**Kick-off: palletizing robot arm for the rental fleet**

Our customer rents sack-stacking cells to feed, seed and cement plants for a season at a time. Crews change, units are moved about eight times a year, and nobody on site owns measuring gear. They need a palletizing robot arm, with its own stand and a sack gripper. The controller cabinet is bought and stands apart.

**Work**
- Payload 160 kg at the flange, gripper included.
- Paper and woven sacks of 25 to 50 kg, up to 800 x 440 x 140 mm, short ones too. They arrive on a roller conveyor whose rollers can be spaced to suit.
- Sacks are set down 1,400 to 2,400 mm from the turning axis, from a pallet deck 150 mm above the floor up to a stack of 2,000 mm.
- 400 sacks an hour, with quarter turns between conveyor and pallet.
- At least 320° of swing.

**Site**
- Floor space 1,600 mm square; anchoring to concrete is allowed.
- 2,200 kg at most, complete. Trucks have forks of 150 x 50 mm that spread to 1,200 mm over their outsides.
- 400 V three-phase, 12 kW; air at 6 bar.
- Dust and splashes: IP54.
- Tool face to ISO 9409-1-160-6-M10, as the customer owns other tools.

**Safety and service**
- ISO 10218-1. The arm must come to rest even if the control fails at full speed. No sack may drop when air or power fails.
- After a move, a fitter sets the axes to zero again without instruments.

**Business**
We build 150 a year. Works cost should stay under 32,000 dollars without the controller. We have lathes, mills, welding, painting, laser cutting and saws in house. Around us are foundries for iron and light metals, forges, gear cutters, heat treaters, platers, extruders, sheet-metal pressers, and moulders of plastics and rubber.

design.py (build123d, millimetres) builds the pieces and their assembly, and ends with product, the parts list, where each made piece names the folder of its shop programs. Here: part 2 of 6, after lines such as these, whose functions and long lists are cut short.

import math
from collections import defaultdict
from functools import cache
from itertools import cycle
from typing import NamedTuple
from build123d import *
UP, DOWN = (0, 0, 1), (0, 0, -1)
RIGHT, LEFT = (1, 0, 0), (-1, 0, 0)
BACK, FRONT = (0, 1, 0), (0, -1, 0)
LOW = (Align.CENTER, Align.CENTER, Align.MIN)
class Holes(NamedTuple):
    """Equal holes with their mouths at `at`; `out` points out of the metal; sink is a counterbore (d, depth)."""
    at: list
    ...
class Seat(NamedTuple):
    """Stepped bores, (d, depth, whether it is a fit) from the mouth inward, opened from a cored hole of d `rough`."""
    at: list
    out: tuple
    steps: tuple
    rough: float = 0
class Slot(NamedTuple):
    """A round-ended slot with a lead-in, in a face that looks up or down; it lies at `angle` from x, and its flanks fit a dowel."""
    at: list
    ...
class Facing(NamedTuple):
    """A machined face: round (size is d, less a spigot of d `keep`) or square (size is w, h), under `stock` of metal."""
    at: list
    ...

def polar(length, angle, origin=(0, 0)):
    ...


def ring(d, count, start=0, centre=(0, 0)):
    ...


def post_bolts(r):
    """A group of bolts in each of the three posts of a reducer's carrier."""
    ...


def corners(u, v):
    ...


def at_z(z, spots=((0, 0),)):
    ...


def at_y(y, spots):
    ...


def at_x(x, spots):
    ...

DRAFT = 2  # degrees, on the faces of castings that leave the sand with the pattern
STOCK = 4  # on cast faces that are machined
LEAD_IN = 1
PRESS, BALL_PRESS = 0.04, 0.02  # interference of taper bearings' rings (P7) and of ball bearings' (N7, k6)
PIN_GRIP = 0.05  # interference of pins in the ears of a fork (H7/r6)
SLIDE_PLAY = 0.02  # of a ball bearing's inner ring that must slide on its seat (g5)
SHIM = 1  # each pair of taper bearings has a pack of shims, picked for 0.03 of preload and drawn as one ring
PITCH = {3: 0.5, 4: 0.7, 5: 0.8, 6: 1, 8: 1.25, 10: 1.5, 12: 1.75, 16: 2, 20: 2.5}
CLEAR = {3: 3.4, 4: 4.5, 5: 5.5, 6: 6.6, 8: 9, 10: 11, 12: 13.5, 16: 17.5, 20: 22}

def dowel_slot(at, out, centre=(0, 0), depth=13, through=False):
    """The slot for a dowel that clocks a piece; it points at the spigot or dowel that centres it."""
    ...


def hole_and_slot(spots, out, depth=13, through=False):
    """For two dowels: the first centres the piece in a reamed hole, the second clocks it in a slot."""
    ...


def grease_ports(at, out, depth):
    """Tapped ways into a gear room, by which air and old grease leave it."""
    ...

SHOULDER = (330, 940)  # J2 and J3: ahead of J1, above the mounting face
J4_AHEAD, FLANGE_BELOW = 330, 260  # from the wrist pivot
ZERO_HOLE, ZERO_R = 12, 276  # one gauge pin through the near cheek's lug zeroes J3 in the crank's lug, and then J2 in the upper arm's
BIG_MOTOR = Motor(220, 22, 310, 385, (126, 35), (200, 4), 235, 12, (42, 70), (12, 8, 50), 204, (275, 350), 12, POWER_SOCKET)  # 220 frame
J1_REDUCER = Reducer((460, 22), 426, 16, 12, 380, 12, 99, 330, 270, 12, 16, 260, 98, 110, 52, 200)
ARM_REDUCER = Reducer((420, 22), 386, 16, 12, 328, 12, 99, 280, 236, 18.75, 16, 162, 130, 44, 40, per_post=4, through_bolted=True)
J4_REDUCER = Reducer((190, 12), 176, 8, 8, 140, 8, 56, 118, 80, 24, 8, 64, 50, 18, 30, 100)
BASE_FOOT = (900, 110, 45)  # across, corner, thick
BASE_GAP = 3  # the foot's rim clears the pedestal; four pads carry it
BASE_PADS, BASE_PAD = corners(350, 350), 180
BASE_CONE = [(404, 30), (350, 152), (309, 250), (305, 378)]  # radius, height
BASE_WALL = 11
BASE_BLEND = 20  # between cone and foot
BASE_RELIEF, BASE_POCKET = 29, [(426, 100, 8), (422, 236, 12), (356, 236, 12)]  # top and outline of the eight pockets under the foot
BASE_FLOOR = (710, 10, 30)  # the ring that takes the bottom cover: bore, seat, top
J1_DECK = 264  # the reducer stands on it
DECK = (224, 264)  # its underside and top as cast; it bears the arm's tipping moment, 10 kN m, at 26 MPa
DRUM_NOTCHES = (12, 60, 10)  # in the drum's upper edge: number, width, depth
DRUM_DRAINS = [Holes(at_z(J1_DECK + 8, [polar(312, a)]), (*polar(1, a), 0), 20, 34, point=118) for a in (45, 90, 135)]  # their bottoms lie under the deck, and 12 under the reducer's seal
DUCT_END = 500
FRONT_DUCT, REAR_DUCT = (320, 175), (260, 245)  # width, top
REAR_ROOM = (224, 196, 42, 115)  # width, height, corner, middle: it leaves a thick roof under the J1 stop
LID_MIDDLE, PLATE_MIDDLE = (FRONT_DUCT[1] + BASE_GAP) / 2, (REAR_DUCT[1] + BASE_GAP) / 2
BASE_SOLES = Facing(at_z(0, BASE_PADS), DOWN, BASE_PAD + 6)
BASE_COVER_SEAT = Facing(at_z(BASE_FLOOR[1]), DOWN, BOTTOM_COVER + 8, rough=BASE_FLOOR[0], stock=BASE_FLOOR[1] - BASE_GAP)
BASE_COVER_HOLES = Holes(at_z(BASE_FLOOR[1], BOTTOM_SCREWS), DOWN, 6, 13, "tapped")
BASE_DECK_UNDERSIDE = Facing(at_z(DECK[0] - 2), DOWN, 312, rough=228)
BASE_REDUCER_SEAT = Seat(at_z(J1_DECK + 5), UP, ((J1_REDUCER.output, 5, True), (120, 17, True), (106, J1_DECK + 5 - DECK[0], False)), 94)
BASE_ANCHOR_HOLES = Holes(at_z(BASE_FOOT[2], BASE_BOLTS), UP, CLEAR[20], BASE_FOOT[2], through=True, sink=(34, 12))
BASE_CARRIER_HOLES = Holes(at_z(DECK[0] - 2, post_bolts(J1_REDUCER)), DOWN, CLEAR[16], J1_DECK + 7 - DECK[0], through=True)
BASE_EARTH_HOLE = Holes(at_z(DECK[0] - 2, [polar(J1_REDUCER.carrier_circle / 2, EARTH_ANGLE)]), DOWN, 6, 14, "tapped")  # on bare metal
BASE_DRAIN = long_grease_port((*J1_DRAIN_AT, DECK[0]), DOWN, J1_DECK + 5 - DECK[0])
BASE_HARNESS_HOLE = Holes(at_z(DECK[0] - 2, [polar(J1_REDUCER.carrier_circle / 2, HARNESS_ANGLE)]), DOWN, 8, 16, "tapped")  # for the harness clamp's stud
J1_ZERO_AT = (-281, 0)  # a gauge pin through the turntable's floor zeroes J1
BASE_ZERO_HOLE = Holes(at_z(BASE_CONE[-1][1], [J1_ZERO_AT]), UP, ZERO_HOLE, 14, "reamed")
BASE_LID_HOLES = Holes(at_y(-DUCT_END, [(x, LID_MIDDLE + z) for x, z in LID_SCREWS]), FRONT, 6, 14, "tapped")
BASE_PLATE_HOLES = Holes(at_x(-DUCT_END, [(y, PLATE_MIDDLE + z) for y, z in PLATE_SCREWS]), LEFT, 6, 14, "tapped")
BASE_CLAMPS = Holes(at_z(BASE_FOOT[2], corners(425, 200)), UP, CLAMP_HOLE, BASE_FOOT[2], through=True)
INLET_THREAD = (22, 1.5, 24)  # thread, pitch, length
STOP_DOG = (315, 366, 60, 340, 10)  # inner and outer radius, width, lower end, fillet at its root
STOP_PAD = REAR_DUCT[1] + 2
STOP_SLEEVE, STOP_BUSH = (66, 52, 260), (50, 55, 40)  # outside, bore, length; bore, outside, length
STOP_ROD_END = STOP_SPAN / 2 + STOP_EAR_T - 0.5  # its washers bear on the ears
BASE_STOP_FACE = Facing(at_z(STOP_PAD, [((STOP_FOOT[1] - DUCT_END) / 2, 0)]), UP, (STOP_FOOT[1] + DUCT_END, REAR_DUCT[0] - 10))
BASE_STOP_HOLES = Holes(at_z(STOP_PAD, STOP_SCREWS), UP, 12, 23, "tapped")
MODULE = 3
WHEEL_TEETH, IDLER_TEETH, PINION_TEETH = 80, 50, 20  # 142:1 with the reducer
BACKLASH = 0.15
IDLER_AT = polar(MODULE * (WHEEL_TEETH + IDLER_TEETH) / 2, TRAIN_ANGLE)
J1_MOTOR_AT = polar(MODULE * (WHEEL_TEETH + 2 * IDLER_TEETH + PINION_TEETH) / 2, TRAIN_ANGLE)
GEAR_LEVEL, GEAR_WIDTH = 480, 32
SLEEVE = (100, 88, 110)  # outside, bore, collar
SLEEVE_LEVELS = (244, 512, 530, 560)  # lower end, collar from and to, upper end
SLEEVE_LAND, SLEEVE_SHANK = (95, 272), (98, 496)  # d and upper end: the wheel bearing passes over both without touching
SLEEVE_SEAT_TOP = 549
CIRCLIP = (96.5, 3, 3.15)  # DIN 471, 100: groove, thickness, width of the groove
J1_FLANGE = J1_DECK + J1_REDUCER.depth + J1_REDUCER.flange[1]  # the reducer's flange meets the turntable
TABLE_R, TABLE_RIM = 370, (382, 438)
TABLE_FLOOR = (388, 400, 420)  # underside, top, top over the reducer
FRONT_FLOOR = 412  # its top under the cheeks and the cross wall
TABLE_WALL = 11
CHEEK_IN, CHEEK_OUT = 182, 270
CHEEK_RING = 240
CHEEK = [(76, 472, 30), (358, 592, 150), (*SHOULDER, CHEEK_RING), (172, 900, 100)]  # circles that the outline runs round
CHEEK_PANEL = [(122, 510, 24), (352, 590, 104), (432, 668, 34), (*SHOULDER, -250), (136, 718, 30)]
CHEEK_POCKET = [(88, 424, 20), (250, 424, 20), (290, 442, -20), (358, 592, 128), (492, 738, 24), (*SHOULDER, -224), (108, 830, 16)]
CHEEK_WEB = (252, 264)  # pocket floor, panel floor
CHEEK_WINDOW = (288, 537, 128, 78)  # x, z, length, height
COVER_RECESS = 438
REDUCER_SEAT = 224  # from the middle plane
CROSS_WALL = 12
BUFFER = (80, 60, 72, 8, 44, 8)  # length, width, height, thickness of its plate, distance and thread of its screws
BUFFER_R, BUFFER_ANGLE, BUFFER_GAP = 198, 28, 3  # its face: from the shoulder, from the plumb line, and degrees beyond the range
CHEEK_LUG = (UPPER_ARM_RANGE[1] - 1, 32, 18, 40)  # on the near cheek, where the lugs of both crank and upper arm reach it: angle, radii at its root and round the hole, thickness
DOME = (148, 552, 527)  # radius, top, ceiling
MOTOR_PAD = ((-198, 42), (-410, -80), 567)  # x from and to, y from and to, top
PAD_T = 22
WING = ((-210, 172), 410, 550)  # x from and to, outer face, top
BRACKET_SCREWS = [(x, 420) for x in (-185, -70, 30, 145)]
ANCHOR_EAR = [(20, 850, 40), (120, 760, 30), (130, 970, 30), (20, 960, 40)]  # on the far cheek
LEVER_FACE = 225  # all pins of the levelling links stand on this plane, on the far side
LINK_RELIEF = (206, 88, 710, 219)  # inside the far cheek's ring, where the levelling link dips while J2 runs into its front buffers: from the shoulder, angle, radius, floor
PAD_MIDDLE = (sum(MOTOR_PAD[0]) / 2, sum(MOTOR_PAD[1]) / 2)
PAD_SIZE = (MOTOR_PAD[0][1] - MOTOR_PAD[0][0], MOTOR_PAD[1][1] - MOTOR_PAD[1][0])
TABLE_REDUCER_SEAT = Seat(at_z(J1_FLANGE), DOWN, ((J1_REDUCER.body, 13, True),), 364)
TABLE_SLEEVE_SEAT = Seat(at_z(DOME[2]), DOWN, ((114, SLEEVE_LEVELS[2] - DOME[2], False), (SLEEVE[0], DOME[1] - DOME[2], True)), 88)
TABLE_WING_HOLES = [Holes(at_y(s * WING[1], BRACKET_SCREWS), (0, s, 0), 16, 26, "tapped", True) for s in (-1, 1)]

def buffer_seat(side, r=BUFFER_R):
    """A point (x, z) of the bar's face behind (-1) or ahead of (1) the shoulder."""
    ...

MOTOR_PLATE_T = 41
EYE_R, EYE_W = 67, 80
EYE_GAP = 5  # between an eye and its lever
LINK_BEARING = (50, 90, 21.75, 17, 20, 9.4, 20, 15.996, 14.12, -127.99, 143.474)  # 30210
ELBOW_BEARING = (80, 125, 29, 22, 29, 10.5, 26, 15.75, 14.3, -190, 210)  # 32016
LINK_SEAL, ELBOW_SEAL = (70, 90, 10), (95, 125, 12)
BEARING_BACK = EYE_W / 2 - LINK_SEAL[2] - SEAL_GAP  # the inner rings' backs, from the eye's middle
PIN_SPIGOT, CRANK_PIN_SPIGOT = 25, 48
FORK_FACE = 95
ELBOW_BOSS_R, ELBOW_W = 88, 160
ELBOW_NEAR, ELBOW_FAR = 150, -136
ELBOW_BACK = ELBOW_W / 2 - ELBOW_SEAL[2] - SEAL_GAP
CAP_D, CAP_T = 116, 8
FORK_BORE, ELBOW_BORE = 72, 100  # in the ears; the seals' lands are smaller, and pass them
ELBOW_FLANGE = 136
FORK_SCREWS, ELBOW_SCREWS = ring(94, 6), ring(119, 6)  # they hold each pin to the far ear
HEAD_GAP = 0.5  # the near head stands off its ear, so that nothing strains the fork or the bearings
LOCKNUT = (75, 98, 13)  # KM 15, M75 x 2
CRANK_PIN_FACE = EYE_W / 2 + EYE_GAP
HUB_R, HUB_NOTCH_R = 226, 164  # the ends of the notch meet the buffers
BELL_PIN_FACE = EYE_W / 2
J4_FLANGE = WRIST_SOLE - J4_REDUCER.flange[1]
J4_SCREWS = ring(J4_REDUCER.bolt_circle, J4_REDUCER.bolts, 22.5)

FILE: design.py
# skirt and tool flange, in the J4 reducer's coordinates
SKIRT = (216, 178, -98)  # d at the top and at the bottom, bottom
J4_SEAL = (130, 160, 12)
SKIRT_HOLES = Holes(at_z(0, J4_SCREWS), UP, 8, 24, "tapped")
SKIRT_NIPPLE = Holes(at_z(-70, [polar(95, 45)]), (*polar(1, 45), 0), 6, 26, "tapped", True)
SKIRT_DRAIN = grease_ports(at_z(-70, [polar(95, 135)]), (*polar(1, 135), 0), 26)
J4_ZERO_ANGLE = 90  # a gauge with two pins zeroes J4 between skirt and flange
SKIRT_ZERO_HOLE = Holes(at_z(-80, [polar(93, J4_ZERO_ANGLE)]), BACK, 6, 8, "reamed")
FLANGE_FACE = -FLANGE_BELOW - J4_FLANGE
TOOL_FLANGE = (200, 28, 100, 160)  # ISO 9409-1-160-6-M10: outside, thickness, centring bore, bolt circle
TOOL_BOLTS, TOOL_DOWEL = ring(TOOL_FLANGE[3], 6, 30), [(TOOL_FLANGE[3] / 2, 0)]
FLANGE_FEATURES = [
    Holes(at_z(FLANGE_FACE, TOOL_BOLTS), DOWN, 10, TOOL_FLANGE[1], "tapped", True),
    Holes(at_z(FLANGE_FACE, TOOL_DOWEL), DOWN, 10, 13, "reamed"),
    Holes(at_z(FLANGE_FACE + 40, post_bolts(J4_REDUCER)), DOWN, CLEAR[8], -J4_REDUCER.depth - FLANGE_FACE - 40, through=True)]
FLANGE_ZERO_HOLE = Holes(at_z(FLANGE_FACE + TOOL_FLANGE[1] / 2, [polar(TOOL_FLANGE[0] / 2, J4_ZERO_ANGLE)]), BACK, 6, 8, "reamed")

# ---------------------------------------------------------------- gripper: the origin is the middle of the flange's face
ADAPTER_T = 28
GRIP_PLATE = 20
TOP_PLATE = (450, 220)
END_PLATE_H, END_WINDOW = 152, (90, 96)
FRAME_PLATE = (560, 530)
FRAME_NOTCH = (162, 62)  # for the cylinders: width, where it ends
FRAME_WINDOWS, FRAME_WINDOW = corners(158, 180), (100, 110)
FRAME_TOP = -ADAPTER_T - GRIP_PLATE - END_PLATE_H
FRAME_UNDER = FRAME_TOP - GRIP_PLATE
END_PLATE_X = TOP_PLATE[0] / 2 - GRIP_PLATE / 2
END_SCREWS = [(s * END_PLATE_X, y) for s in (-1, 1) for y in (-85, 0, 85)]
SHAFT_Y, SHAFT_Z = 230, -270
BLOCK = (32, 70, 88)
BLOCK_X = FRAME_PLATE[0] / 2 - BLOCK[0] / 2
BLOCK_SCREWS = [(x, y + s * 23) for x, y in corners(BLOCK_X, SHAFT_Y) for s in (-1, 1)]
JAW_BEARING = (25, 52, 15, 33.6)  # 6205: bore, outside, width, outside of the inner ring
JAW_BEARING_SEAT = JAW_BEARING[1] - BALL_PRESS
JAW_SHAFT = 30
JAW_SWING = 35
JAW_LEVER = (118, 20, 55)  # length, thickness, inner face
JAW_ARM = (30, 288)  # thickness, inner face
JAW_ARM_HUB, JAW_ARM_TAIL = 32, (92, 12)  # radius; the tail's length and radius
KEY = (8, 7, 28)
CROSS_BAR, CROSS_BAR_Z = (2 * JAW_ARM[1], 25, 45), -68  # from the shaft
GUIDE_BAR = (800, 12, 25)
TINE_BAR, TINE_BAR_Z = (820, 30, 30), -165
JAW_ARM_HALF = 20
TINE_D, TINE_PITCH, TINE_BEND, TINE_CHAMFER = 16, 385, 32, 2
TINE = (80, 230, 235)  # stub, drop, reach
CYLINDER = (100, 80, 166, 25, 40)  # outside, bore, length, rod, rear end from the trunnions
ROD_EYE_Y = 26
ROD_POST = (40, 100, 66)
CLAMP_X, CLAMP_STROKE = 118, 125
CLAMP_CYLINDER = (38, 32, 222, 12)  # outside, bore, length, rod
CLAMP_PLATE, CLAMP_LEVEL = (560, 200, 6), -612
VALVE_SCREWS = [(-80, -25), (-80, 25)]  # on the end plates, from their middle
FILTER_SPOT = (75, 20)
JAW_PORTS, CLAMP_PORTS = (14 - CYLINDER[4], CYLINDER[2] - CYLINDER[4] - 18), (-30, 9 - CLAMP_CYLINDER[2])
JAW_SWITCH, JAW_SWITCH_GAP = (28, 22, 44), 3  # they feel the tails of the jaw arms: open at one end of the frame, shut at the other
SWITCH_SPOTS = [(end * (JAW_ARM[1] - JAW_SWITCH_GAP - JAW_SWITCH[0] / 2), s * y) for end, y in ((-1, SHAFT_Y - 52), (1, SHAFT_Y)) for s in (-1, 1)]
TRUNNION = polar(JAW_LEVER[0], 90 + JAW_SWING / 2)  # from the shaft, jaws shut: outward is -x
JAW_STROKE = -2 * TRUNNION[0]
TRUNNION_D, ROD_PIN = 20, (16, 20)
JAW_ARM_X = JAW_ARM[1] + JAW_ARM[0] / 2
JAW_LEVER_X = JAW_LEVER[2] + JAW_LEVER[1] / 2
ROD_LEVEL = SHAFT_Z + TRUNNION[1]
ROD_REACH = SHAFT_Y - TRUNNION[0] - ROD_EYE_Y
POST_SCREWS = [((ROD_PIN[1] + ROD_POST[0]) / 2, s * (ROD_POST[1] / 2 - 10)) for s in (-1, 1)]
CROSS_BAR_SCREWS = [(0, CROSS_BAR_Z + s * 14) for s in (-1, 1)]
# Two of the flange's screws hold the adapter; the other four hold the whole gripper, and a straight driver reaches them through frame and clamp plate
ADAPTER_BOLTS, GRIPPER_BOLTS = TOOL_BOLTS[1::3], TOOL_BOLTS[0::3] + TOOL_BOLTS[2::3]
GRIPPER_DOWELS, ACCESS_HOLE = ring(110, 2), 20
AIR_VALVE_AT, AIR_VALVE = (-130, 0), (26, 110, 48, 60)  # d, height, height and reach of its port
ADAPTER_FEATURES = [dowel_slot((*TOOL_DOWEL[0], 0), UP), Holes(at_z(-ADAPTER_T, GRIPPER_DOWELS), DOWN, 10, 13, "reamed"), Holes(at_z(0, GRIPPER_BOLTS), UP, CLEAR[10], ADAPTER_T, through=True),
                    Holes(at_z(-ADAPTER_T, ADAPTER_BOLTS), DOWN, CLEAR[10], ADAPTER_T, through=True, sink=(18, 11))]
GRIPPER_CLIP_HOLE = Holes(at_z(GRIP_PLATE, [(-45, 101)]), UP, 5, 13, "tapped")
TOP_PLATE_MOUNT = [Holes(at_z(GRIP_PLATE, GRIPPER_BOLTS), UP, CLEAR[10], GRIP_PLATE, through=True), *hole_and_slot(at_z(GRIP_PLATE, GRIPPER_DOWELS), UP, GRIP_PLATE, True)]
TOP_PLATE_HOLES = [Holes(at_z(GRIP_PLATE, END_SCREWS), UP, CLEAR[8], GRIP_PLATE, through=True, countersink=18),
                   Holes(at_z(GRIP_PLATE, [AIR_VALVE_AT]), UP, INLET_THREAD[0] + 0.5, GRIP_PLATE, through=True), GRIPPER_CLIP_HOLE]
END_PLATE_HOLES = [*[Holes([(y, s * END_PLATE_H / 2, GRIP_PLATE / 2) for _, y in END_SCREWS[:3]], (0, s, 0), 8, 18, "tapped") for s in (-1, 1)],
                   Holes(at_z(GRIP_PLATE, VALVE_SCREWS), UP, CLEAR[6], GRIP_PLATE, through=True), Holes(at_z(GRIP_PLATE, [FILTER_SPOT]), UP, 12, GRIP_PLATE, "tapped", True)]
FRAME_PLATE_HOLES = [Holes(at_z(GRIP_PLATE, END_SCREWS + BLOCK_SCREWS + POST_SCREWS), UP, CLEAR[8], GRIP_PLATE, through=True),
                     Holes(at_z(GRIP_PLATE, [(s * CLAMP_X, 0) for s in (-1, 1)]), UP, CLEAR[16], GRIP_PLATE, through=True),
                     Holes(at_z(GRIP_PLATE, SWITCH_SPOTS), UP, 6, GRIP_PLATE, "tapped", True), Holes(at_z(GRIP_PLATE, GRIPPER_BOLTS), UP, ACCESS_HOLE, GRIP_PLATE, through=True)]
BLOCK_TOP = FRAME_UNDER - SHAFT_Z
BLOCK_FEATURES = [Seat(at_z(BLOCK[0]), UP, ((JAW_BEARING_SEAT, JAW_BEARING[2], True), (45, BLOCK[0], False))),
                  Holes([(y - SHAFT_Y, BLOCK_TOP, BLOCK[0] / 2) for _, y in BLOCK_SCREWS[2:4]], BACK, 8, 18, "tapped")]
ROD_POST_FEATURES = [Holes(at_x(-ROD_POST[0] / 2, [(s * ROD_EYE_Y, ROD_LEVEL - FRAME_TOP) for s in (-1, 1)]), LEFT, 12, 24, "tapped"),
                     Holes(at_z(0, [(0, y) for _, y in POST_SCREWS]), DOWN, 8, 18, "tapped")]
JAW_ARM_FEATURES = [Seat(at_z(JAW_ARM[0]), UP, ((JAW_BEARING[0], JAW_ARM[0], True),)), Holes(at_z(JAW_ARM[0], CROSS_BAR_SCREWS), UP, CLEAR[8], JAW_ARM[0], through=True),
                    *[Holes([(-JAW_ARM_HALF, y, JAW_ARM[0] / 2)], LEFT, CLEAR[size], 2 * JAW_ARM_HALF, through=True) for y, size in ((CROSS_BAR_Z, 6), (TINE_BAR_Z, 10))]]
JAW_LEVER_HUB, JAW_LEVER_EYE = 30, 24
JAW_LEVER_SEATS = [Seat(at_z(JAW_LEVER[1], [(x, 0)]), UP, ((d, JAW_LEVER[1], True),)) for x, d in ((0, JAW_SHAFT), (JAW_LEVER[0], TRUNNION_D + 4))]
JAW_LEVER_HOLE = Holes([(-JAW_LEVER_HUB, 0, JAW_LEVER[1] / 2)], LEFT, 8, JAW_LEVER_HUB - JAW_SHAFT / 2, "tapped", True)
CROSS_BAR_HOLES = [Holes(at_x(s * CROSS_BAR[0] / 2, [(y, z - CROSS_BAR_Z) for y, z in CROSS_BAR_SCREWS]), (s, 0, 0), 8, 18, "tapped") for s in (-1, 1)]
GUIDE_BAR_HOLES = [Holes(at_y(-GUIDE_BAR[1] / 2, [(s * JAW_ARM_X, 0) for s in (-1, 1)]), FRONT, 6, GUIDE_BAR[1], "tapped", True)]
TINE_XS = (-TINE_PITCH, 0, TINE_PITCH)
TINE_PIN, TINE_PIN_AT = (6, 30, 1.2, 1.3, 0.7), 10  # ISO 8752: d, length, wall, taper, slot; from the tine's end
TINE_BAR_HOLES = [Holes(at_y(-TINE_BAR[1] / 2, [(s * JAW_ARM_X, 0) for s in (-1, 1)]), FRONT, 10, TINE_BAR[1], "tapped", True),
                  Holes(at_y(-TINE_BAR[1] / 2, [(x, 0) for x in TINE_XS]), FRONT, TINE_D + 0.1, TINE_BAR[1], through=True),
                  Holes(at_z(-TINE_BAR[2] / 2, [(x, TINE_BAR[1] / 2 - TINE_PIN_AT) for x in TINE_XS]), DOWN, TINE_PIN[0], TINE_BAR[2], through=True)]
TINE_HOLE = Holes([(0, -TINE_PIN_AT, -TINE_D / 2 - 0.5)], DOWN, TINE_PIN[0], TINE_D + 0.5, through=True)
CLAMP_PLATE_HOLES = [Holes(at_z(0, [(s * CLAMP_X, 0) for s in (-1, 1)]), DOWN, CLEAR[6], CLAMP_PLATE[2], through=True, countersink=13.5)]

# ---------------------------------------------------------------- turned pieces: corners (r, z, chamfer), anticlockwise from the lower end
PIN_R, COLLAR_R = LINK_BEARING[0] / 2, LINK_SEAL[0] / 2
FORK_R, ELBOW_R = (FORK_BORE + PIN_GRIP) / 2, (ELBOW_BORE + PIN_GRIP) / 2
PIN_HEAD = EYE_GAP + EYE_W / 2 + BEARING_BACK  # from the lever's face
PIN_SCREW_SEAT, FORK_PIN_END, FORK_SCREW_SEAT = 23, -60, 80
LINK_PIN, LONG_PIN = [[(CLEAR[12] / 2, -spigot), (PIN_R, -spigot, 1), (PIN_R, PIN_HEAD), (31, PIN_HEAD), (31, PIN_HEAD + 6, 1), (10, PIN_HEAD + 6), (10, PIN_SCREW_SEAT), (CLEAR[12] / 2, PIN_SCREW_SEAT)]
                      for spigot in (PIN_SPIGOT, CRANK_PIN_SPIGOT)]
COLLAR_LENGTH = PIN_HEAD - 2 * BEARING_BACK - SHIM
COLLAR = [(PIN_R + 0.02, 0, 1), (COLLAR_R, 0, 1), (COLLAR_R, COLLAR_LENGTH, 1), (PIN_R + 0.02, COLLAR_LENGTH, 1)]
# A fork's pin is pressed into the far ear and screwed to it; its cap is pressed into the near ear, and drawn against the pin's end. Here +z is the far side.
FORK_PIN = [(CLEAR[12] / 2, FORK_PIN_END), (PIN_R, FORK_PIN_END, 1), (PIN_R, BEARING_BACK), (COLLAR_R, BEARING_BACK, 1), (COLLAR_R, CRANK_PIN_FACE), (FORK_R, CRANK_PIN_FACE + 4), (FORK_R, FORK_FACE),
            (CAP_D / 2, FORK_FACE), (CAP_D / 2, FORK_FACE + CAP_T, 2), (10, FORK_FACE + CAP_T), (10, FORK_SCREW_SEAT), (CLEAR[12] / 2, FORK_SCREW_SEAT)]
FORK_PIN_HOLES = Holes(at_z(FORK_FACE + CAP_T, FORK_SCREWS), UP, CLEAR[6], CAP_T, through=True, countersink=13.5)
FORK_CAP_SEAT, FORK_CAP_NOSE = -FORK_FACE - HEAD_GAP, -BEARING_BACK - SHIM
FORK_CAP = [(0, FORK_CAP_SEAT - CAP_T), (CAP_D / 2, FORK_CAP_SEAT - CAP_T, 2), (CAP_D / 2, FORK_CAP_SEAT), (FORK_R, FORK_CAP_SEAT), (FORK_R, -CRANK_PIN_FACE - 4), (COLLAR_R, -CRANK_PIN_FACE),
            (COLLAR_R, FORK_CAP_NOSE, 1), (PIN_R + 0.02, FORK_CAP_NOSE, 1), (PIN_R + 0.02, FORK_PIN_END), (0, FORK_PIN_END)]
FORK_CAP_HOLE = Holes(at_z(FORK_PIN_END), UP, 12, 24, "tapped")
# At the elbow the locknut clamps sleeve, inner rings, spacer and shims solid against the shaft's shoulder; shaft and sleeve are pressed into the ears.
BELL_MIDDLE = -LEVER_FACE - BELL_PIN_FACE
ELBOW_END, ELBOW_THREAD = BELL_MIDDLE - BEARING_BACK - SHIM, (-165, -146)
ELBOW_RELIEF = (LOCKNUT[0] / 2 - 1.5, ELBOW_THREAD[1], ELBOW_THREAD[1] + 4)  # radius, from, to
ELBOW_HEAD, ELBOW_EAR, ELBOW_FRONT = ELBOW_NEAR - 20 + HEAD_GAP, ELBOW_W / 2 + EYE_GAP, ELBOW_BACK - ELBOW_BEARING[2]
ELBOW_SHAFT = [(0, ELBOW_END), (PIN_R, ELBOW_END, 1), (PIN_R, BELL_MIDDLE + BEARING_BACK), (COLLAR_R, BELL_MIDDLE + BEARING_BACK, 1), (COLLAR_R, ELBOW_THREAD[0]), (LOCKNUT[0] / 2, ELBOW_THREAD[0], 1.5),
               (LOCKNUT[0] / 2, ELBOW_RELIEF[2]), (ELBOW_BEARING[0] / 2, ELBOW_RELIEF[2], 1), (ELBOW_BEARING[0] / 2, ELBOW_BACK), (ELBOW_SEAL[0] / 2, ELBOW_BACK, 1), (ELBOW_SEAL[0] / 2, ELBOW_EAR),
               (ELBOW_R, ELBOW_EAR, 1), (ELBOW_R, ELBOW_HEAD), (CAP_D / 2, ELBOW_HEAD), (CAP_D / 2, ELBOW_HEAD + 10, 1), (0, ELBOW_HEAD + 10)]
ELBOW_SHAFT_HOLES = [Holes(at_z(ELBOW_END), DOWN, 10, 22, "tapped"), Holes(at_z(ELBOW_HEAD + 10), UP, 8, 16, "tapped")]
ELBOW_SLEEVE = [(ELBOW_BEARING[0] / 2 + 0.02, ELBOW_FAR - CAP_T, 1), (ELBOW_FLANGE / 2, ELBOW_FAR - CAP_T, 1), (ELBOW_FLANGE / 2, ELBOW_FAR), (ELBOW_R, ELBOW_FAR), (ELBOW_R, -ELBOW_EAR, 1),
                (ELBOW_SEAL[0] / 2, -ELBOW_EAR), (ELBOW_SEAL[0] / 2, -ELBOW_BACK, 1), (ELBOW_BEARING[0] / 2 + 0.02, -ELBOW_BACK, 1)]
ELBOW_SLEEVE_HOLES = Holes(at_z(ELBOW_FAR - CAP_T, ELBOW_SCREWS), DOWN, CLEAR[6], CAP_T, through=True, countersink=13.5)
ELBOW_SPACER = [(r, z, 0.5) for r, z in ((40.1, -ELBOW_FRONT), (47, -ELBOW_FRONT), (47, ELBOW_FRONT - SHIM), (40.1, ELBOW_FRONT - SHIM))]
LINK_SHIM, ELBOW_SHIM = (LINK_BEARING[0], 62), (ELBOW_BEARING[0], 100)  # DIN 988: bore, outside
ELBOW_CAP = [(0, ELBOW_NEAR - 8), (64.9, ELBOW_NEAR - 8, 1), (64.9, ELBOW_NEAR), (82, ELBOW_NEAR), (82, ELBOW_NEAR + 12, 4), (0, ELBOW_NEAR + 12)]
ELBOW_CAP_HOLE = Holes(at_z(ELBOW_NEAR - 8), DOWN, 8, 12, "tapped")  # it screws on a stud in the shaft's head
SHAFT_WASHER = [(CLEAR[10] / 2, 0), (31, 0, 0.5), (31, 7, 0.5), (11.25, 7), (CLEAR[10] / 2, 1.25)]
CABLE_SLEEVE = [(SLEEVE[1] / 2, SLEEVE_LEVELS[0], 1.5), (SLEEVE_LAND[0] / 2, SLEEVE_LEVELS[0], 1.5), (SLEEVE_LAND[0] / 2, SLEEVE_LAND[1]), (SLEEVE_SHANK[0] / 2, SLEEVE_LAND[1] + 3), (SLEEVE_SHANK[0] / 2, SLEEVE_SHANK[1]),
                ((SLEEVE[0] - SLIDE_PLAY) / 2, SLEEVE_SHANK[1] + 2), ((SLEEVE[0] - SLIDE_PLAY) / 2, SLEEVE_LEVELS[1]), (SLEEVE[2] / 2, SLEEVE_LEVELS[1], 0.5), (SLEEVE[2] / 2, SLEEVE_LEVELS[2], 0.5),
                (SLEEVE[0] / 2 + 0.03, SLEEVE_LEVELS[2]), (SLEEVE[0] / 2 + 0.03, SLEEVE_LEVELS[3], 1), (SLEEVE[1] / 2, SLEEVE_LEVELS[3], 2)]
STOP_ROD = [(0, -STOP_ROD_END), (STOP_BUSH[0] / 2, -STOP_ROD_END, 2), (STOP_BUSH[0] / 2, STOP_ROD_END, 2), (0, STOP_ROD_END)]
STOP_SLEEVE_HALF = [((STOP_SLEEVE[0] + PIN_GRIP) / 2, STOP_SLEEVE[2] / 2, 1.5), (STOP_BUSH[1] / 2, STOP_SLEEVE[2] / 2, 1),
                    *[(d / 2, STOP_SLEEVE[2] / 2 - STOP_BUSH[2] - LEAD_IN) for d in (STOP_BUSH[1], STOP_SLEEVE[1])]]
STOP_SLEEVE_PROFILE = [(r, -z, *size) for r, z, *size in STOP_SLEEVE_HALF[::-1]] + STOP_SLEEVE_HALF
CIRCLIP_GROOVE = (CIRCLIP[0] / 2, SLEEVE_SEAT_TOP, SLEEVE_SEAT_TOP + CIRCLIP[2])  # radius, from, to
WHEEL_BEARING, WHEEL_BORE = (100, 125, 13), 118
WHEEL_BEARING_SEAT = WHEEL_BEARING[1] - BALL_PRESS
WHEEL = [(WHEEL_BORE / 2, 0, 1), (MODULE * (WHEEL_TEETH + 2) / 2, 0, 1), (MODULE * (WHEEL_TEETH + 2) / 2, GEAR_WIDTH, 1), (WHEEL_BEARING_SEAT / 2, GEAR_WIDTH, 1),
         (WHEEL_BEARING_SEAT / 2, GEAR_WIDTH - WHEEL_BEARING[2]), (WHEEL_BORE / 2, GEAR_WIDTH - WHEEL_BEARING[2])]
IDLER_LOW = -6

IDLER = [(JAW_BEARING_SEAT / 2, IDLER_LOW, 1), (36, IDLER_LOW, 1), (36, 2), (MODULE * (IDLER_TEETH + 2) / 2, 2, 1), (MODULE * (IDLER_TEETH + 2) / 2, GEAR_WIDTH - 2, 1), (36, GEAR_WIDTH - 2), (36, GEAR_WIDTH, 1),
         (JAW_BEARING_SEAT / 2, GEAR_WIDTH, 1), (JAW_BEARING_SEAT / 2, GEAR_WIDTH - JAW_BEARING[2]), (23, GEAR_WIDTH - JAW_BEARING[2]), (23, IDLER_LOW + JAW_BEARING[2]), (JAW_BEARING_SEAT / 2, IDLER_LOW + JAW_BEARING[2])]
PLATE_LEVEL = MOTOR_PAD[2] - GEAR_LEVEL
IDLER_PIN = [(CLEAR[10] / 2, IDLER_LOW), (JAW_BEARING[0] / 2, IDLER_LOW, 1), (JAW_BEARING[0] / 2, GEAR_WIDTH), (16, GEAR_WIDTH), (16, GEAR_WIDTH + 3), (28, GEAR_WIDTH + 3, 1), (28, PLATE_LEVEL, 0.5),
             (19.99, PLATE_LEVEL), (19.99, PLATE_LEVEL + 6.5, 1), (CLEAR[10] / 2, PLATE_LEVEL + 6.5)]
PINION_TOP, PINION_SEAT = PLATE_LEVEL + MOTOR_PLATE_T - 6, PLATE_LEVEL + MOTOR_PLATE_T - BIG_MOTOR.shaft[1]
PINION_FACE, PINION_NECK = (-2, GEAR_WIDTH + 2), (24, GEAR_WIDTH + 2, GEAR_WIDTH + 26)  # the neck lets the hob run out: radius, from, to
PINION = [(CLEAR[12] / 2, PINION_FACE[0]), (MODULE * (PINION_TEETH + 2) / 2, PINION_FACE[0], 1), (MODULE * (PINION_TEETH + 2) / 2, PINION_NECK[2]), (COLLAR_R, PINION_NECK[2]), (COLLAR_R, PINION_TOP, 1),
          (BIG_MOTOR.shaft[0] / 2, PINION_TOP, 1), (BIG_MOTOR.shaft[0] / 2, PINION_SEAT), (CLEAR[12] / 2, PINION_SEAT)]
PINION_RELIEF = (BIG_MOTOR.shaft[0] / 2 + 4, PINION_SEAT + 3, PINION_SEAT + 8)  # chip room for the keyway: radius, from, to
SKIRT_PROFILE = [(J4_SEAL[1] / 2, SKIRT[2], 1), (SKIRT[1] / 2, SKIRT[2], 1), (SKIRT[0] / 2, J4_REDUCER.flange[1] - 0.5), (J4_REDUCER.flange[0] / 2 + 0.5, J4_REDUCER.flange[1] - 0.5), (J4_REDUCER.flange[0] / 2 + 0.5, 0),
                 (J4_REDUCER.body / 2, 0, 1), (J4_REDUCER.body / 2, SKIRT[2] + J4_SEAL[2]), (J4_SEAL[1] / 2, SKIRT[2] + J4_SEAL[2])]
FLANGE_PROFILE = [(TOOL_FLANGE[2] / 2, FLANGE_FACE, 1), (TOOL_FLANGE[0] / 2, FLANGE_FACE, 1), (TOOL_FLANGE[0] / 2, FLANGE_FACE + TOOL_FLANGE[1], 1), (J4_SEAL[0] / 2, FLANGE_FACE + TOOL_FLANGE[1]),
                  (J4_SEAL[0] / 2, 4 - J4_REDUCER.depth, 1.5), (J4_REDUCER.output / 2, 4 - J4_REDUCER.depth, 0.5), (J4_REDUCER.output / 2, -J4_REDUCER.depth), (20, -J4_REDUCER.depth), (20, FLANGE_FACE + 40),
                  (TOOL_FLANGE[2] / 2, FLANGE_FACE + 40)]
ADAPTER = [(30, -ADAPTER_T, 1), (TOOL_FLANGE[0] / 2, -ADAPTER_T, 1), (TOOL_FLANGE[0] / 2, 0, 1), (TOOL_FLANGE[2] / 2 - 0.02, 0), (TOOL_FLANGE[2] / 2 - 0.02, 6, 1), (30, 6, 1)]
JAW_SHOULDER, JAW_END = FRAME_PLATE[0] / 2 - JAW_BEARING[2], JAW_ARM[0] + JAW_ARM[1] - 0.5
ROCKING_SHAFT = [(0, -JAW_END), (JAW_BEARING[0] / 2, -JAW_END, 1), (JAW_BEARING[0] / 2, -JAW_SHOULDER), (JAW_SHAFT / 2, -JAW_SHOULDER, 0.5),
                 (JAW_SHAFT / 2, JAW_SHOULDER, 0.5), (JAW_BEARING[0] / 2, JAW_SHOULDER), (JAW_BEARING[0] / 2, JAW_END, 1), (0, JAW_END)]
SUPPORT_RING = [(r, z, 0.3) for r, z in ((12.55, 0), (16.5, 0), (16.5, JAW_ARM[1] - FRAME_PLATE[0] / 2), (12.55, JAW_ARM[1] - FRAME_PLATE[0] / 2))]  # beside a 6205's inner ring
ROCKING_SHAFT_HOLES = [Holes(at_z(s * JAW_END), (0, 0, s), 10, 20, "tapped") for s in (-1, 1)]
SHAFT_SCREW_HOLE = Holes([(0, JAW_SHAFT / 2, 0)], BACK, 8, 15, "tapped")  # in its middle, facing out
KEY_SEATS = [(s * z, r) for z, r in ((JAW_LEVER_X, JAW_SHAFT / 2), (JAW_ARM_X - 1, JAW_BEARING[0] / 2)) for s in (-1, 1)]  # along the shaft, and its radius there
KEY_DEPTH, KEYWAY_DEPTH, KEY_GRIP = 4, 3.3, 0.02  # the seats are P9


# ================================================================ modelling helpers
def belt(circles):
    """The outline that runs anticlockwise round circles (x, y, r); a negative r is a hollow."""
    ways = []
    for (x0, y0, r0), (x1, y1, r1) in zip(circles, circles[1:] + circles[:1]):
        ways.append(math.degrees(math.atan2(y1 - y0, x1 - x0) - math.acos((r0 - r1) / math.hypot(x1 - x0, y1 - y0))))
    with BuildSketch() as outline:
        with BuildLine():
            for k, (x, y, r) in enumerate(circles):
                arrive, leave, (x1, y1, r1) = ways[k - 1], ways[k], circles[(k + 1) % len(circles)]
                turn = (leave - arrive) % 360 if r > 0 else -((arrive - leave) % 360)
                ThreePointArc(*[polar(r, arrive + turn * t, (x, y)) for t in (0, 0.5, 1)])
                Line(polar(r, leave, (x, y)), polar(r1, leave, (x1, y1)))
        make_face()
    return outline.face()


def oblong(w, h, r, centre=(0, 0)):
    return belt([(centre[0] + i * (w / 2 - r), centre[1] + j * (h / 2 - r), r) for i, j in ((-1, -1), (1, -1), (1, 1), (-1, 1))])


def slab(outline, start, end, edge=0):
    """An outline raised from z = start to z = end; it narrows by the draft, and its far edge is rounded."""
    way = math.copysign(1, end - start)
    with BuildPart() as part:
        extrude(outline.moved(Pos(0, 0, start)), amount=abs(end - start), dir=(0, 0, way))
        draft([f for f in part.faces() if abs(f.normal_at().Z) < 0.5], Plane((0, 0, start), z_dir=(0, 0, way)), DRAFT)
        if edge:
            fillet(part.edges().group_by(Axis.Z)[-1 if way > 0 else 0], edge)
    return part.part


def parted(outline, low, high, edge=0, parting=0):
    """An outline drafted both ways from the parting."""
    return slab(outline, parting, high, edge) + slab(outline, parting, low, edge)


def disc(x, y, r):
    return Face(Wire([Edge.make_circle(r)])).moved(Pos(x, y))


def turned(profile):
    """A solid of revolution about z from corners (r, z) or (r, z, chamfer)."""
    with BuildPart() as part:
        with BuildSketch(Plane.XZ):
            with BuildLine():
                Polyline(*chamfered(profile), close=True)
            make_face()
        revolve(axis=Axis.Z)
    return part.part


def chamfered(profile):
    points = []
    for k, (r, z, *size) in enumerate(profile):
        if not size:
            points.append((r, z))
            continue
        for other in (profile[k - 1], profile[(k + 1) % len(profile)]):
            far = math.hypot(other[0] - r, other[1] - z)
            points.append((r + (other[0] - r) * size[0] / far, z + (other[1] - z) * size[0] / far))
    return points


def washer(bore, outside, low, high, edge=0):
    size = (edge,) if edge else ()
    return turned([(bore / 2, low, *size), (outside / 2, low, *size), (outside / 2, high, *size), (bore / 2, high, *size)])


def frame(at, out):
    """A place whose z points along `out`, and whose x is the piece's x where that can be."""
    return Plane(at, x_dir=RIGHT if abs(out[0]) < 1e-6 else (-out[1], out[0], 0), z_dir=out).location


def tap_drill(d):
    return round(d - PITCH[d] + 0.01, 1)


def drill_depth(holes):
    """How deep the full diameter of the drill goes."""
    extra = {"tapped": 3 * PITCH.get(holes.d, 0), "reamed": 2, "drilled": 0}[holes.kind]
    return holes.depth + (0 if holes.through else extra)


def cutter(feature):
    """The room that one hole, slot, seat or facing takes, with its mouth on z = 0."""
    if isinstance(feature, Slot):
        with BuildPart() as room:
            with BuildSketch():
                SlotOverall(feature.length + 2 * LEAD_IN, feature.width + 2 * LEAD_IN, rotation=feature.angle * feature.out[2])
            extrude(amount=-LEAD_IN, taper=45)
            extrude(room.faces().sort_by(Axis.Z)[0], amount=feature.depth + feature.through - LEAD_IN, dir=DOWN)
        return room.part
    if isinstance(feature, Facing):
        if isinstance(feature.size, tuple):
            return Solid.extrude(oblong(*feature.size, 10), (0, 0, feature.stock + 1))
        lead = [(feature.keep / 2, feature.stock - LEAD_IN), (feature.keep / 2 - 2 * LEAD_IN, feature.stock + LEAD_IN)] if feature.keep else [(0, feature.stock + 1)]
        return turned([(feature.keep / 2, 0), (feature.size / 2, 0), (feature.size / 2, feature.stock + 1), *lead[::-1]])
    if isinstance(feature, Seat):
        profile, top = [(0, 0)], 0
        for d, depth, fit in feature.steps:
            profile += [(d / 2 + LEAD_IN, -top), (d / 2, -top - LEAD_IN)] if fit else [(d / 2, -top)]
            profile, top = profile + [(d / 2, -depth)], depth
        return turned(profile + [(0, -top)])
    r, depth = feature.d / 2, feature.depth
    if feature.sink:
        profile = [(feature.sink[0] / 2, 0), (feature.sink[0] / 2, -feature.sink[1]), (r, -feature.sink[1])]
    elif feature.countersink:
        profile = [(feature.countersink / 2, 0), (r, r - feature.countersink / 2)]
    else:
        profile = [(r, 0)]
    if feature.through:
        return turned([(0, 0), *profile, (r, -depth - 1), (0, -depth - 1)])
    core = {"tapped": tap_drill(feature.d) / 2 if feature.d in PITCH else 0, "reamed": r - 0.1, "drilled": r}[feature.kind]
    below = [(core, -depth), (core, -drill_depth(feature))] if core < r else []
    return turned([(0, 0), *profile, (r, -depth), *below, (0, -drill_depth(feature) - core / math.tan(math.radians(feature.point / 2)))])


def machine(*features):
    """Cuts holes, slots, seats and facings into the part that is being built."""
    for feature in features:
        tool = cutter(feature)
        with Locations(*[frame(at, feature.out) for at in feature.at]):
            add(tool, mode=Mode.SUBTRACT)


def smooth(rows, step=40):
    """Rows at even steps, on curves that pass through the given ones without overshoot."""
    rates = [[(v - u) / (b[0] - a[0]) for u, v in zip(a, b)] for a, b in zip(rows, rows[1:])]
    slopes = [rates[0], *([2 * p * q / (p + q) if p * q > 0 else 0 for p, q in zip(a, b)] for a, b in zip(rates, rates[1:])), rates[-1]]
    count, out = max(round((rows[-1][0] - rows[0][0]) / step), 8), []
    for i in range(count + 1):
        x = rows[0][0] + i * (rows[-1][0] - rows[0][0]) / count
        k = min(sum(row[0] <= x for row in rows) - 1, len(rows) - 2)
        h = rows[k + 1][0] - rows[k][0]
        t = (x - rows[k][0]) / h
        out.append([(1 + 2 * t) * (1 - t) ** 2 * a + t * (1 - t) ** 2 * h * p + t * t * (3 - 2 * t) * b + t * t * (t - 1) * h * q
                    for a, b, p, q in zip(rows[k], rows[k + 1], slopes[k], slopes[k + 1])])
    return out


def box_section(x, y0, y1, half, r):
    """A rounded box across x, drafted both ways from z = 0."""
    lean = math.radians(DRAFT)
    inset = (half - r) * math.tan(lean) + r / math.cos(lean)
    edges = []
    for y, sy in ((y1, 1), (y0, -1)):
        for sz in (sy * -1, sy):
            arc = [Vector(x, y - sy * inset + sy * r * math.cos(a), sz * (half - r + r * math.sin(a))) for a in (lean, math.pi / 4, math.pi / 2)]
            edges += [Edge.make_line((x, y, 0), arc[0]), Edge.make_three_point_arc(*arc)]
    edges += [Edge.make_line((x, y0 + inset, sz * half), (x, y1 - inset, sz * half)) for sz in (1, -1)]
    return Wire(edges)


def lofted(rows, wall=0, side_wall=None):
    """A link's body through its rows; with a wall, the room inside it."""
    side_wall = wall if side_wall is None else side_wall
    return Solid.make_loft([box_section(x, y0 + wall, y1 - wall, half - side_wall, max(r - wall / 2, 6)) for x, y0, y1, half, r in smooth(rows)])


def notched_hub(notch):
    """A hub's outline, cut back between two angles so that the buffers stand in the notch."""
    with BuildSketch() as outline:
        with BuildLine():
            ThreePointArc(*[polar(HUB_NOTCH_R, a) for a in (notch[0], sum(notch) / 2, notch[1])])
            ThreePointArc(*[polar(HUB_R, a) for a in (notch[1], sum(notch) / 2 + 180, notch[0])])
            for angle in notch:
                Line(polar(HUB_NOTCH_R, angle), polar(HUB_R, angle))
        make_face()
    return outline.face()


def sharp_corners(sketch):
    """The vertices of an outline at which it has a kink."""
    kinks = []
    for vertex in sketch.vertices():
        here = Vector(vertex)
        ways = [e.tangent_at(t) for e in sketch.edges() for t in (0, 1) if (e.position_at(t) - here).length < 1e-4]
        if abs(ways[0].dot(ways[-1])) < 0.9999:
            kinks.append(vertex)
    return kinks


def rounded(outline, r):
    return outline.fillet_2d(r, sharp_corners(outline))


def cast_hole(d, low, high, parting=0):
    """A hole that the sand forms, drafted both ways from the parting."""
    return turned([(0, low), *[(d / 2 + abs(z - parting) * math.tan(math.radians(DRAFT)), z) for z in (low, parting, high)], (0, high)])


def cast_pin_seats(spots, z, side, spigot=PIN_SPIGOT):
    """Casts the seats of link pins hollow, in the part that is being built."""
    for x, y in spots:
        add(slab(disc(x, y, PIN_R - STOCK), z + side * (STOCK + 1), z - side * (spigot - 2), 3), mode=Mode.SUBTRACT)


def add_eyes(spots, half=EYE_W / 2, r=EYE_R, rough=LINK_BEARING[1] - 20):
    """Adds cast eyes with their holes to the part that is being built."""
    for x, y in spots:
        add(parted(disc(x, y, r), -half - STOCK, half + STOCK, 6))
        with Locations((x, y)):
            add(cast_hole(rough, -half - 2 * STOCK, half + 2 * STOCK), mode=Mode.SUBTRACT)


def sink_panels(outline, face, depth, edge=3):
    """Sinks a panel into both sides of the part that is being built."""
    for side in (1, -1):
        add(slab(outline, side * (face + 1), side * (face - depth), edge), mode=Mode.SUBTRACT)


def gear_outline(teeth):
    """Involute teeth, 20 degrees, with a tooth on +x."""
    pitch_r = MODULE * teeth / 2
    base_r, root_r, tip_r = pitch_r * math.cos(math.radians(20)), pitch_r - 1.25 * MODULE, pitch_r + MODULE
    involute = lambda r: math.degrees(math.sqrt((r / base_r) ** 2 - 1) - math.acos(base_r / r)) if r > base_r else 0
    half = lambda r: 90 / teeth - math.degrees(BACKLASH / 2 / pitch_r) + involute(pitch_r) - involute(r)
    start = max(base_r, root_r)
    radii = [start + (tip_r - start) * t for t in (0, 0.45, 1)]
    with BuildSketch() as outline:
        with BuildLine():
            for k in range(teeth):
                middle = 360 * k / teeth
                for side in (-1, 1):
                    ThreePointArc(*[polar(r, middle + side * half(r)) for r in radii])
                    if start > root_r:
                        Line(polar(root_r, middle + side * half(start)), polar(start, middle + side * half(start)))
                Line(polar(tip_r, middle - half(tip_r)), polar(tip_r, middle + half(tip_r)))
                Line(polar(root_r, middle + half(start)), polar(root_r, middle + 360 / teeth - half(start)))
        make_face()
    return outline.face()


def box_tube(section, length):
    """A hollow section along x, centred: its width lies along y."""
    w, h, wall, r = section
    with BuildPart() as tube:
        with BuildSketch(Plane.YZ):
            RectangleRounded(w, h, r)
            RectangleRounded(w - 2 * wall, h - 2 * wall, r - wall, mode=Mode.SUBTRACT)
        extrude(amount=length / 2, both=True)
    return tube.part


# ================================================================ castings
def base_cone(inset=0):
    """The flared drum, or with an inset the room inside it."""
    cone = [(r - inset, z) for r, z in BASE_CONE]
    foot = [(cone[0][0], BASE_GAP)] if inset else []
    with BuildPart() as part:
        with BuildSketch(Plane.XZ) as side:
            with BuildLine():
                Polyline(*foot, *cone, (0, cone[-1][1]), (0, (foot or cone)[0][1]), close=True)
            make_face()
            for (_, level), radius in zip(cone[1:3], (700, 170)):
                fillet([v for v in side.vertices() if abs(v.Y - level) < 1e-3 and v.X > 0], radius)
        revolve(axis=Axis.Z)
    return part.part


@cache
def base_outside():
    across, corner, thick = BASE_FOOT
    rim_r, rim = BASE_CONE[-1]
    with BuildPart() as part:
        add(slab(oblong(across, across, corner), BASE_GAP, thick, 8))
        add(base_cone())
        fillet(part.edges(Select.NEW), BASE_BLEND)
        add(slab(oblong(FRONT_DUCT[0], DUCT_END - 110, 30, (0, -DUCT_END / 2 - 95)), BASE_GAP, FRONT_DUCT[1], 4))
        add(slab(oblong(DUCT_END - 110, REAR_DUCT[0], 30, (-DUCT_END / 2 - 95, 0)), BASE_GAP, REAR_DUCT[1], 4))
        with Locations((DUCT_END / 2, DUCT_END / 2, 0)):  # the ducts end square, against their cores
            Box(3 * DUCT_END, 3 * DUCT_END, 2 * DUCT_END, mode=Mode.INTERSECT)
        add(slab(disc(0, 0, rim_r - BASE_WALL), rim + 1, DECK[1], 8), mode=Mode.SUBTRACT)
        count, width, depth = DRUM_NOTCHES
        with PolarLocations(rim_r - BASE_WALL / 2, count, 180 / count):
            add(slab(oblong(50, width, 8), rim + 1, rim - depth, 6), mode=Mode.SUBTRACT)
        add(slab(disc(0, 0, J1_REDUCER.output / 2 + 12), DECK[1], J1_DECK + 5))
        add(slab(disc(*J1_ZERO_AT, 20), DECK[1] - 1, rim))
        add(slab(oblong(BASE_STOP_FACE.size[0] - 8, BASE_STOP_FACE.size[1] - 24, 12, BASE_STOP_FACE.at[0][:2]), REAR_DUCT[1] - 1, STOP_PAD + STOCK))
        for x, y in BASE_PADS:
            add(slab(disc(x, y, BASE_PAD / 2), BASE_GAP, -STOCK))
    return part.part


def base_pockets():
    """They end at the ducts' walls, so that none opens the sealed room."""
    pocket = slab(belt(BASE_POCKET), BASE_GAP - 1, BASE_RELIEF, 5)
    with BuildPart() as pockets:
        with PolarLocations(0, 4):
            add([pocket, pocket.mirror(Plane.XZ)])
        for (width, top), angle in ((FRONT_DUCT, -90), (REAR_DUCT, 180)):
            with PolarLocations(DUCT_END, 1, angle):
                Box(DUCT_END, width, top, align=LOW, mode=Mode.SUBTRACT)
    return pockets.solids()


@cache
def base_room():
    """What the core leaves free: the drum and both ducts, which are the sealed room of the electrics."""
    with BuildPart() as room:
        add(base_cone(BASE_WALL + 1))
        split(bisect_by=Plane.XY.offset(DECK[0]), keep=Keep.BOTTOM)
        with BuildSketch(Plane.XZ.offset(200)):
            with Locations((0, LID_MIDDLE)):
                RectangleRounded(FRONT_DUCT[0] - 32, FRONT_DUCT[1] - 31, 36)
        extrude(amount=DUCT_END - 190)
        with BuildSketch(Plane.YZ.offset(-200)):
            with Locations((0, REAR_ROOM[3])):
                RectangleRounded(*REAR_ROOM[:3])
        extrude(amount=190 - DUCT_END)
        add(washer(BASE_FLOOR[0], 2 * BASE_CONE[0][0], 0, BASE_FLOOR[2]), mode=Mode.SUBTRACT)
        add(washer(BASE_DECK_UNDERSIDE.rough + 8, BASE_DECK_UNDERSIDE.size - 8, DECK[0] - 2 - STOCK, DECK[0] + 1), mode=Mode.SUBTRACT)
        with Locations((0, 0, DECK[0] - 10)):
            Cylinder(BASE_REDUCER_SEAT.rough / 2, DECK[1] - DECK[0] + 26, align=LOW)
    return room.part


def make_base():
    with BuildPart() as base:
        add(base_outside())
        add([base_room(), *base_pockets()], mode=Mode.SUBTRACT)
        machine(BASE_SOLES, BASE_DECK_UNDERSIDE, BASE_REDUCER_SEAT, BASE_ANCHOR_HOLES, BASE_CARRIER_HOLES, BASE_EARTH_HOLE, BASE_HARNESS_HOLE, *BASE_DRAIN)
        machine(BASE_LID_HOLES, BASE_PLATE_HOLES, BASE_STOP_FACE, BASE_STOP_HOLES, BASE_ZERO_HOLE, BASE_CLAMPS, BASE_COVER_SEAT, BASE_COVER_HOLES, *DRUM_DRAINS)
    return base.part


def on_cheek(shape, side):
    """A shape drawn for the near cheek (x forward, y up, z outward), set on the near (-1) or the far (1) side."""
    near = shape.moved(Plane.XZ.location)
    return near if side < 0 else near.mirror(Plane.XZ)


@cache
def cheek_pocket():
    return slab(belt(CHEEK_POCKET), CHEEK_IN - 1, CHEEK_WEB[0], 8)


@cache
def cheek():
    x, z, length, height = CHEEK_WINDOW
    with BuildPart() as part:
        add(slab(belt(CHEEK), CHEEK_IN, CHEEK_OUT, 6))
        add(slab(oblong(240, 110, 12, (172, TABLE_FLOOR[0] + 56)), CHEEK_IN, CHEEK_WEB[1] - 2, 4))  # its foot, set back
        add(slab(belt(CHEEK_PANEL), CHEEK_OUT + 1, CHEEK_WEB[1], 4), mode=Mode.SUBTRACT)
        add(cheek_pocket(), mode=Mode.SUBTRACT)
        add(slab(belt([(x + s * (length - height) / 2, z, height / 2) for s in (-1, 1)]), CHEEK_OUT, CHEEK_IN + 20), mode=Mode.SUBTRACT)
        add(slab(disc(*SHOULDER, COVER_RECESS / 2 - STOCK), CHEEK_OUT + 1, REDUCER_SEAT + STOCK), mode=Mode.SUBTRACT)
        add(slab(disc(*SHOULDER, ARM_REDUCER.body / 2 - 3), REDUCER_SEAT + STOCK + 1, CHEEK_IN - 1), mode=Mode.SUBTRACT)
    return part.part


def link_relief():
    """Its arc follows the inner edge of the levelling link's bow."""
    reach, angle, r, floor = LINK_RELIEF
    with BuildSketch() as outline:
        with Locations(SHOULDER):
            Rectangle(2 * CHEEK_RING, CHEEK_RING + 20, align=(Align.CENTER, Align.MIN))
        with Locations(polar(reach - r, angle, SHOULDER)):
            Circle(r, mode=Mode.SUBTRACT)
        fillet(outline.vertices(), 10)
    return slab(outline.face(), CHEEK_IN - 1, floor, 4)


def gear_tower(inset=0):
    """The outline round idler and pinion."""
    return belt([(*J1_MOTOR_AT, 62 - inset), (*IDLER_AT, 95 - inset)])


@cache
def turntable_casting():
    under, floor, thick = TABLE_FLOOR
    (wing_from, wing_to), wing_face, wing_top = WING
    with BuildPart() as part:
        # floor with its rim, and the dome over the centre gear
        add(turned([(0, J1_FLANGE - STOCK), (233, J1_FLANGE - STOCK), (240, under), (TABLE_R - 14, under), (TABLE_R - 10, TABLE_RIM[0]), (TABLE_R, TABLE_RIM[0], 2), (TABLE_R, TABLE_RIM[1], 4),
                    (TABLE_R - 9, TABLE_RIM[1], 2), (TABLE_R - 10, floor, 5), (246, floor), (230, thick), (DOME[0], thick, 6), (DOME[0], DOME[1], 10), (0, DOME[1])]))
        inner, outer, width, low, root = STOP_DOG
        with BuildSketch(Plane.YZ.offset(inner)) as dog:
            with Locations((0, under + 2)):
                Rectangle(width, under + 2 - low, align=(Align.CENTER, Align.MAX))
                Rectangle(width + 2 * root + 4, 2, align=(Align.CENTER, Align.MAX))
            fillet([v for v in dog.vertices().group_by(Axis.Y)[1] if abs(v.X) < width / 2 + 1], root)
        extrude(amount=outer - inner)
        with BuildSketch(Plane.XY.offset(floor - 1)):
            Circle(TABLE_R - 5)
            Rectangle(TABLE_R, 2 * CHEEK_WEB[1] - 8, align=(Align.MIN, Align.CENTER), mode=Mode.INTERSECT)
        extrude(amount=FRONT_FLOOR - floor + 1)
        # wings for the forklift pockets
        for side in (-1, 1):
            with BuildSketch(Plane.XY.offset(under + 1)):
                with Locations((sum(WING[0]) / 2, side * (wing_face + STOCK + CHEEK_WEB[0] + 4) / 2)):
                    Rectangle(wing_to - wing_from, wing_face + STOCK - CHEEK_WEB[0] - 4)
            extrude(amount=wing_top - under - 1)
            with BuildSketch(Plane.XY.offset(floor + 1)):
                with Locations((sum(WING[0]) / 2, side * (wing_face - TABLE_WALL - 90))):
                    RectangleRounded(wing_to - wing_from - 2 * TABLE_WALL, 180, 8)
            extrude(amount=wing_top, mode=Mode.SUBTRACT)
            with Locations(*[frame(at, (0, -side, 0)) for at in at_y(side * wing_face, BRACKET_SCREWS)]):
                Cylinder(18, TABLE_WING_HOLES[0].depth, align=LOW)
        add(washer(0, 462, under + 2, thick))
        # gear tower and motor pad
        extrude(gear_tower().moved(Pos(0, 0, under + 3)), amount=MOTOR_PAD[2] - under - 10, dir=UP)
        extrude(oblong(*PAD_SIZE, 12, PAD_MIDDLE).moved(Pos(0, 0, MOTOR_PAD[2] - PAD_T)), amount=PAD_T + STOCK, dir=UP)
        # cheeks, cross wall and buffer bar
        for side in (-1, 1):
            add(on_cheek(cheek(), side))
        add(on_cheek(slab(belt(ANCHOR_EAR), LEVER_FACE + 3, CHEEK_OUT - 8, 3) - slab(disc(*SHOULDER, COVER_RECESS / 2 + STOCK), CHEEK_OUT, LEVER_FACE), 1))
        add(on_cheek(slab(oblong(106, 176, 20, (37, 908)), LEVER_FACE + 5, CHEEK_OUT + 2 + STOCK, 2), 1))
        add(on_cheek(link_relief(), 1), mode=Mode.SUBTRACT)
        angle, root, tip, thickness = CHEEK_LUG
        add(on_cheek(slab(belt([(*polar(CHEEK_RING - 10, angle, SHOULDER), root), (*polar(ZERO_R, angle, SHOULDER), tip)]) - disc(*SHOULDER, CHEEK_RING - 8), CHEEK_IN, CHEEK_IN + thickness), -1))
        bar_level = buffer_seat(1)[1]
        with BuildSketch(Plane.YZ.offset(SHOULDER[0])):
            with Locations((0, (under + 2 + bar_level) / 2)):
                Rectangle(2 * CHEEK_IN + 12, bar_level - under - 2)
            with Locations((0, 565)):
                RectangleRounded(270, 220, 50, mode=Mode.SUBTRACT)
        extrude(amount=CROSS_WALL / 2, both=True)
        with BuildSketch(Plane.XZ) as wedge:
            Polygon(*[buffer_seat(side, BUFFER_R + k * (BUFFER[1] / 2 + 5)) for side, k in ((-1, 1), (1, 1), (1, -1), (-1, -1))], align=None)
            fillet(wedge.vertices(), 3)
        extrude(amount=CHEEK_IN + 8, both=True)
        # gear rooms
        add(turned([(0, J1_FLANGE - 10), (TABLE_REDUCER_SEAT.rough / 2, J1_FLANGE - 10), (TABLE_REDUCER_SEAT.rough / 2, J1_FLANGE + 16), (DOME[0] - TABLE_WALL, J1_FLANGE + 16, 6), (DOME[0] - TABLE_WALL, DOME[2], 6),
                    (TABLE_SLEEVE_SEAT.rough / 2, DOME[2]), (TABLE_SLEEVE_SEAT.rough / 2, DOME[1] + 30), (0, DOME[1] + 30)]), mode=Mode.SUBTRACT)
        extrude(gear_tower(TABLE_WALL).moved(Pos(0, 0, thick + 2)), amount=MOTOR_PAD[2] - thick + 10, dir=UP, mode=Mode.SUBTRACT)
    return part.part
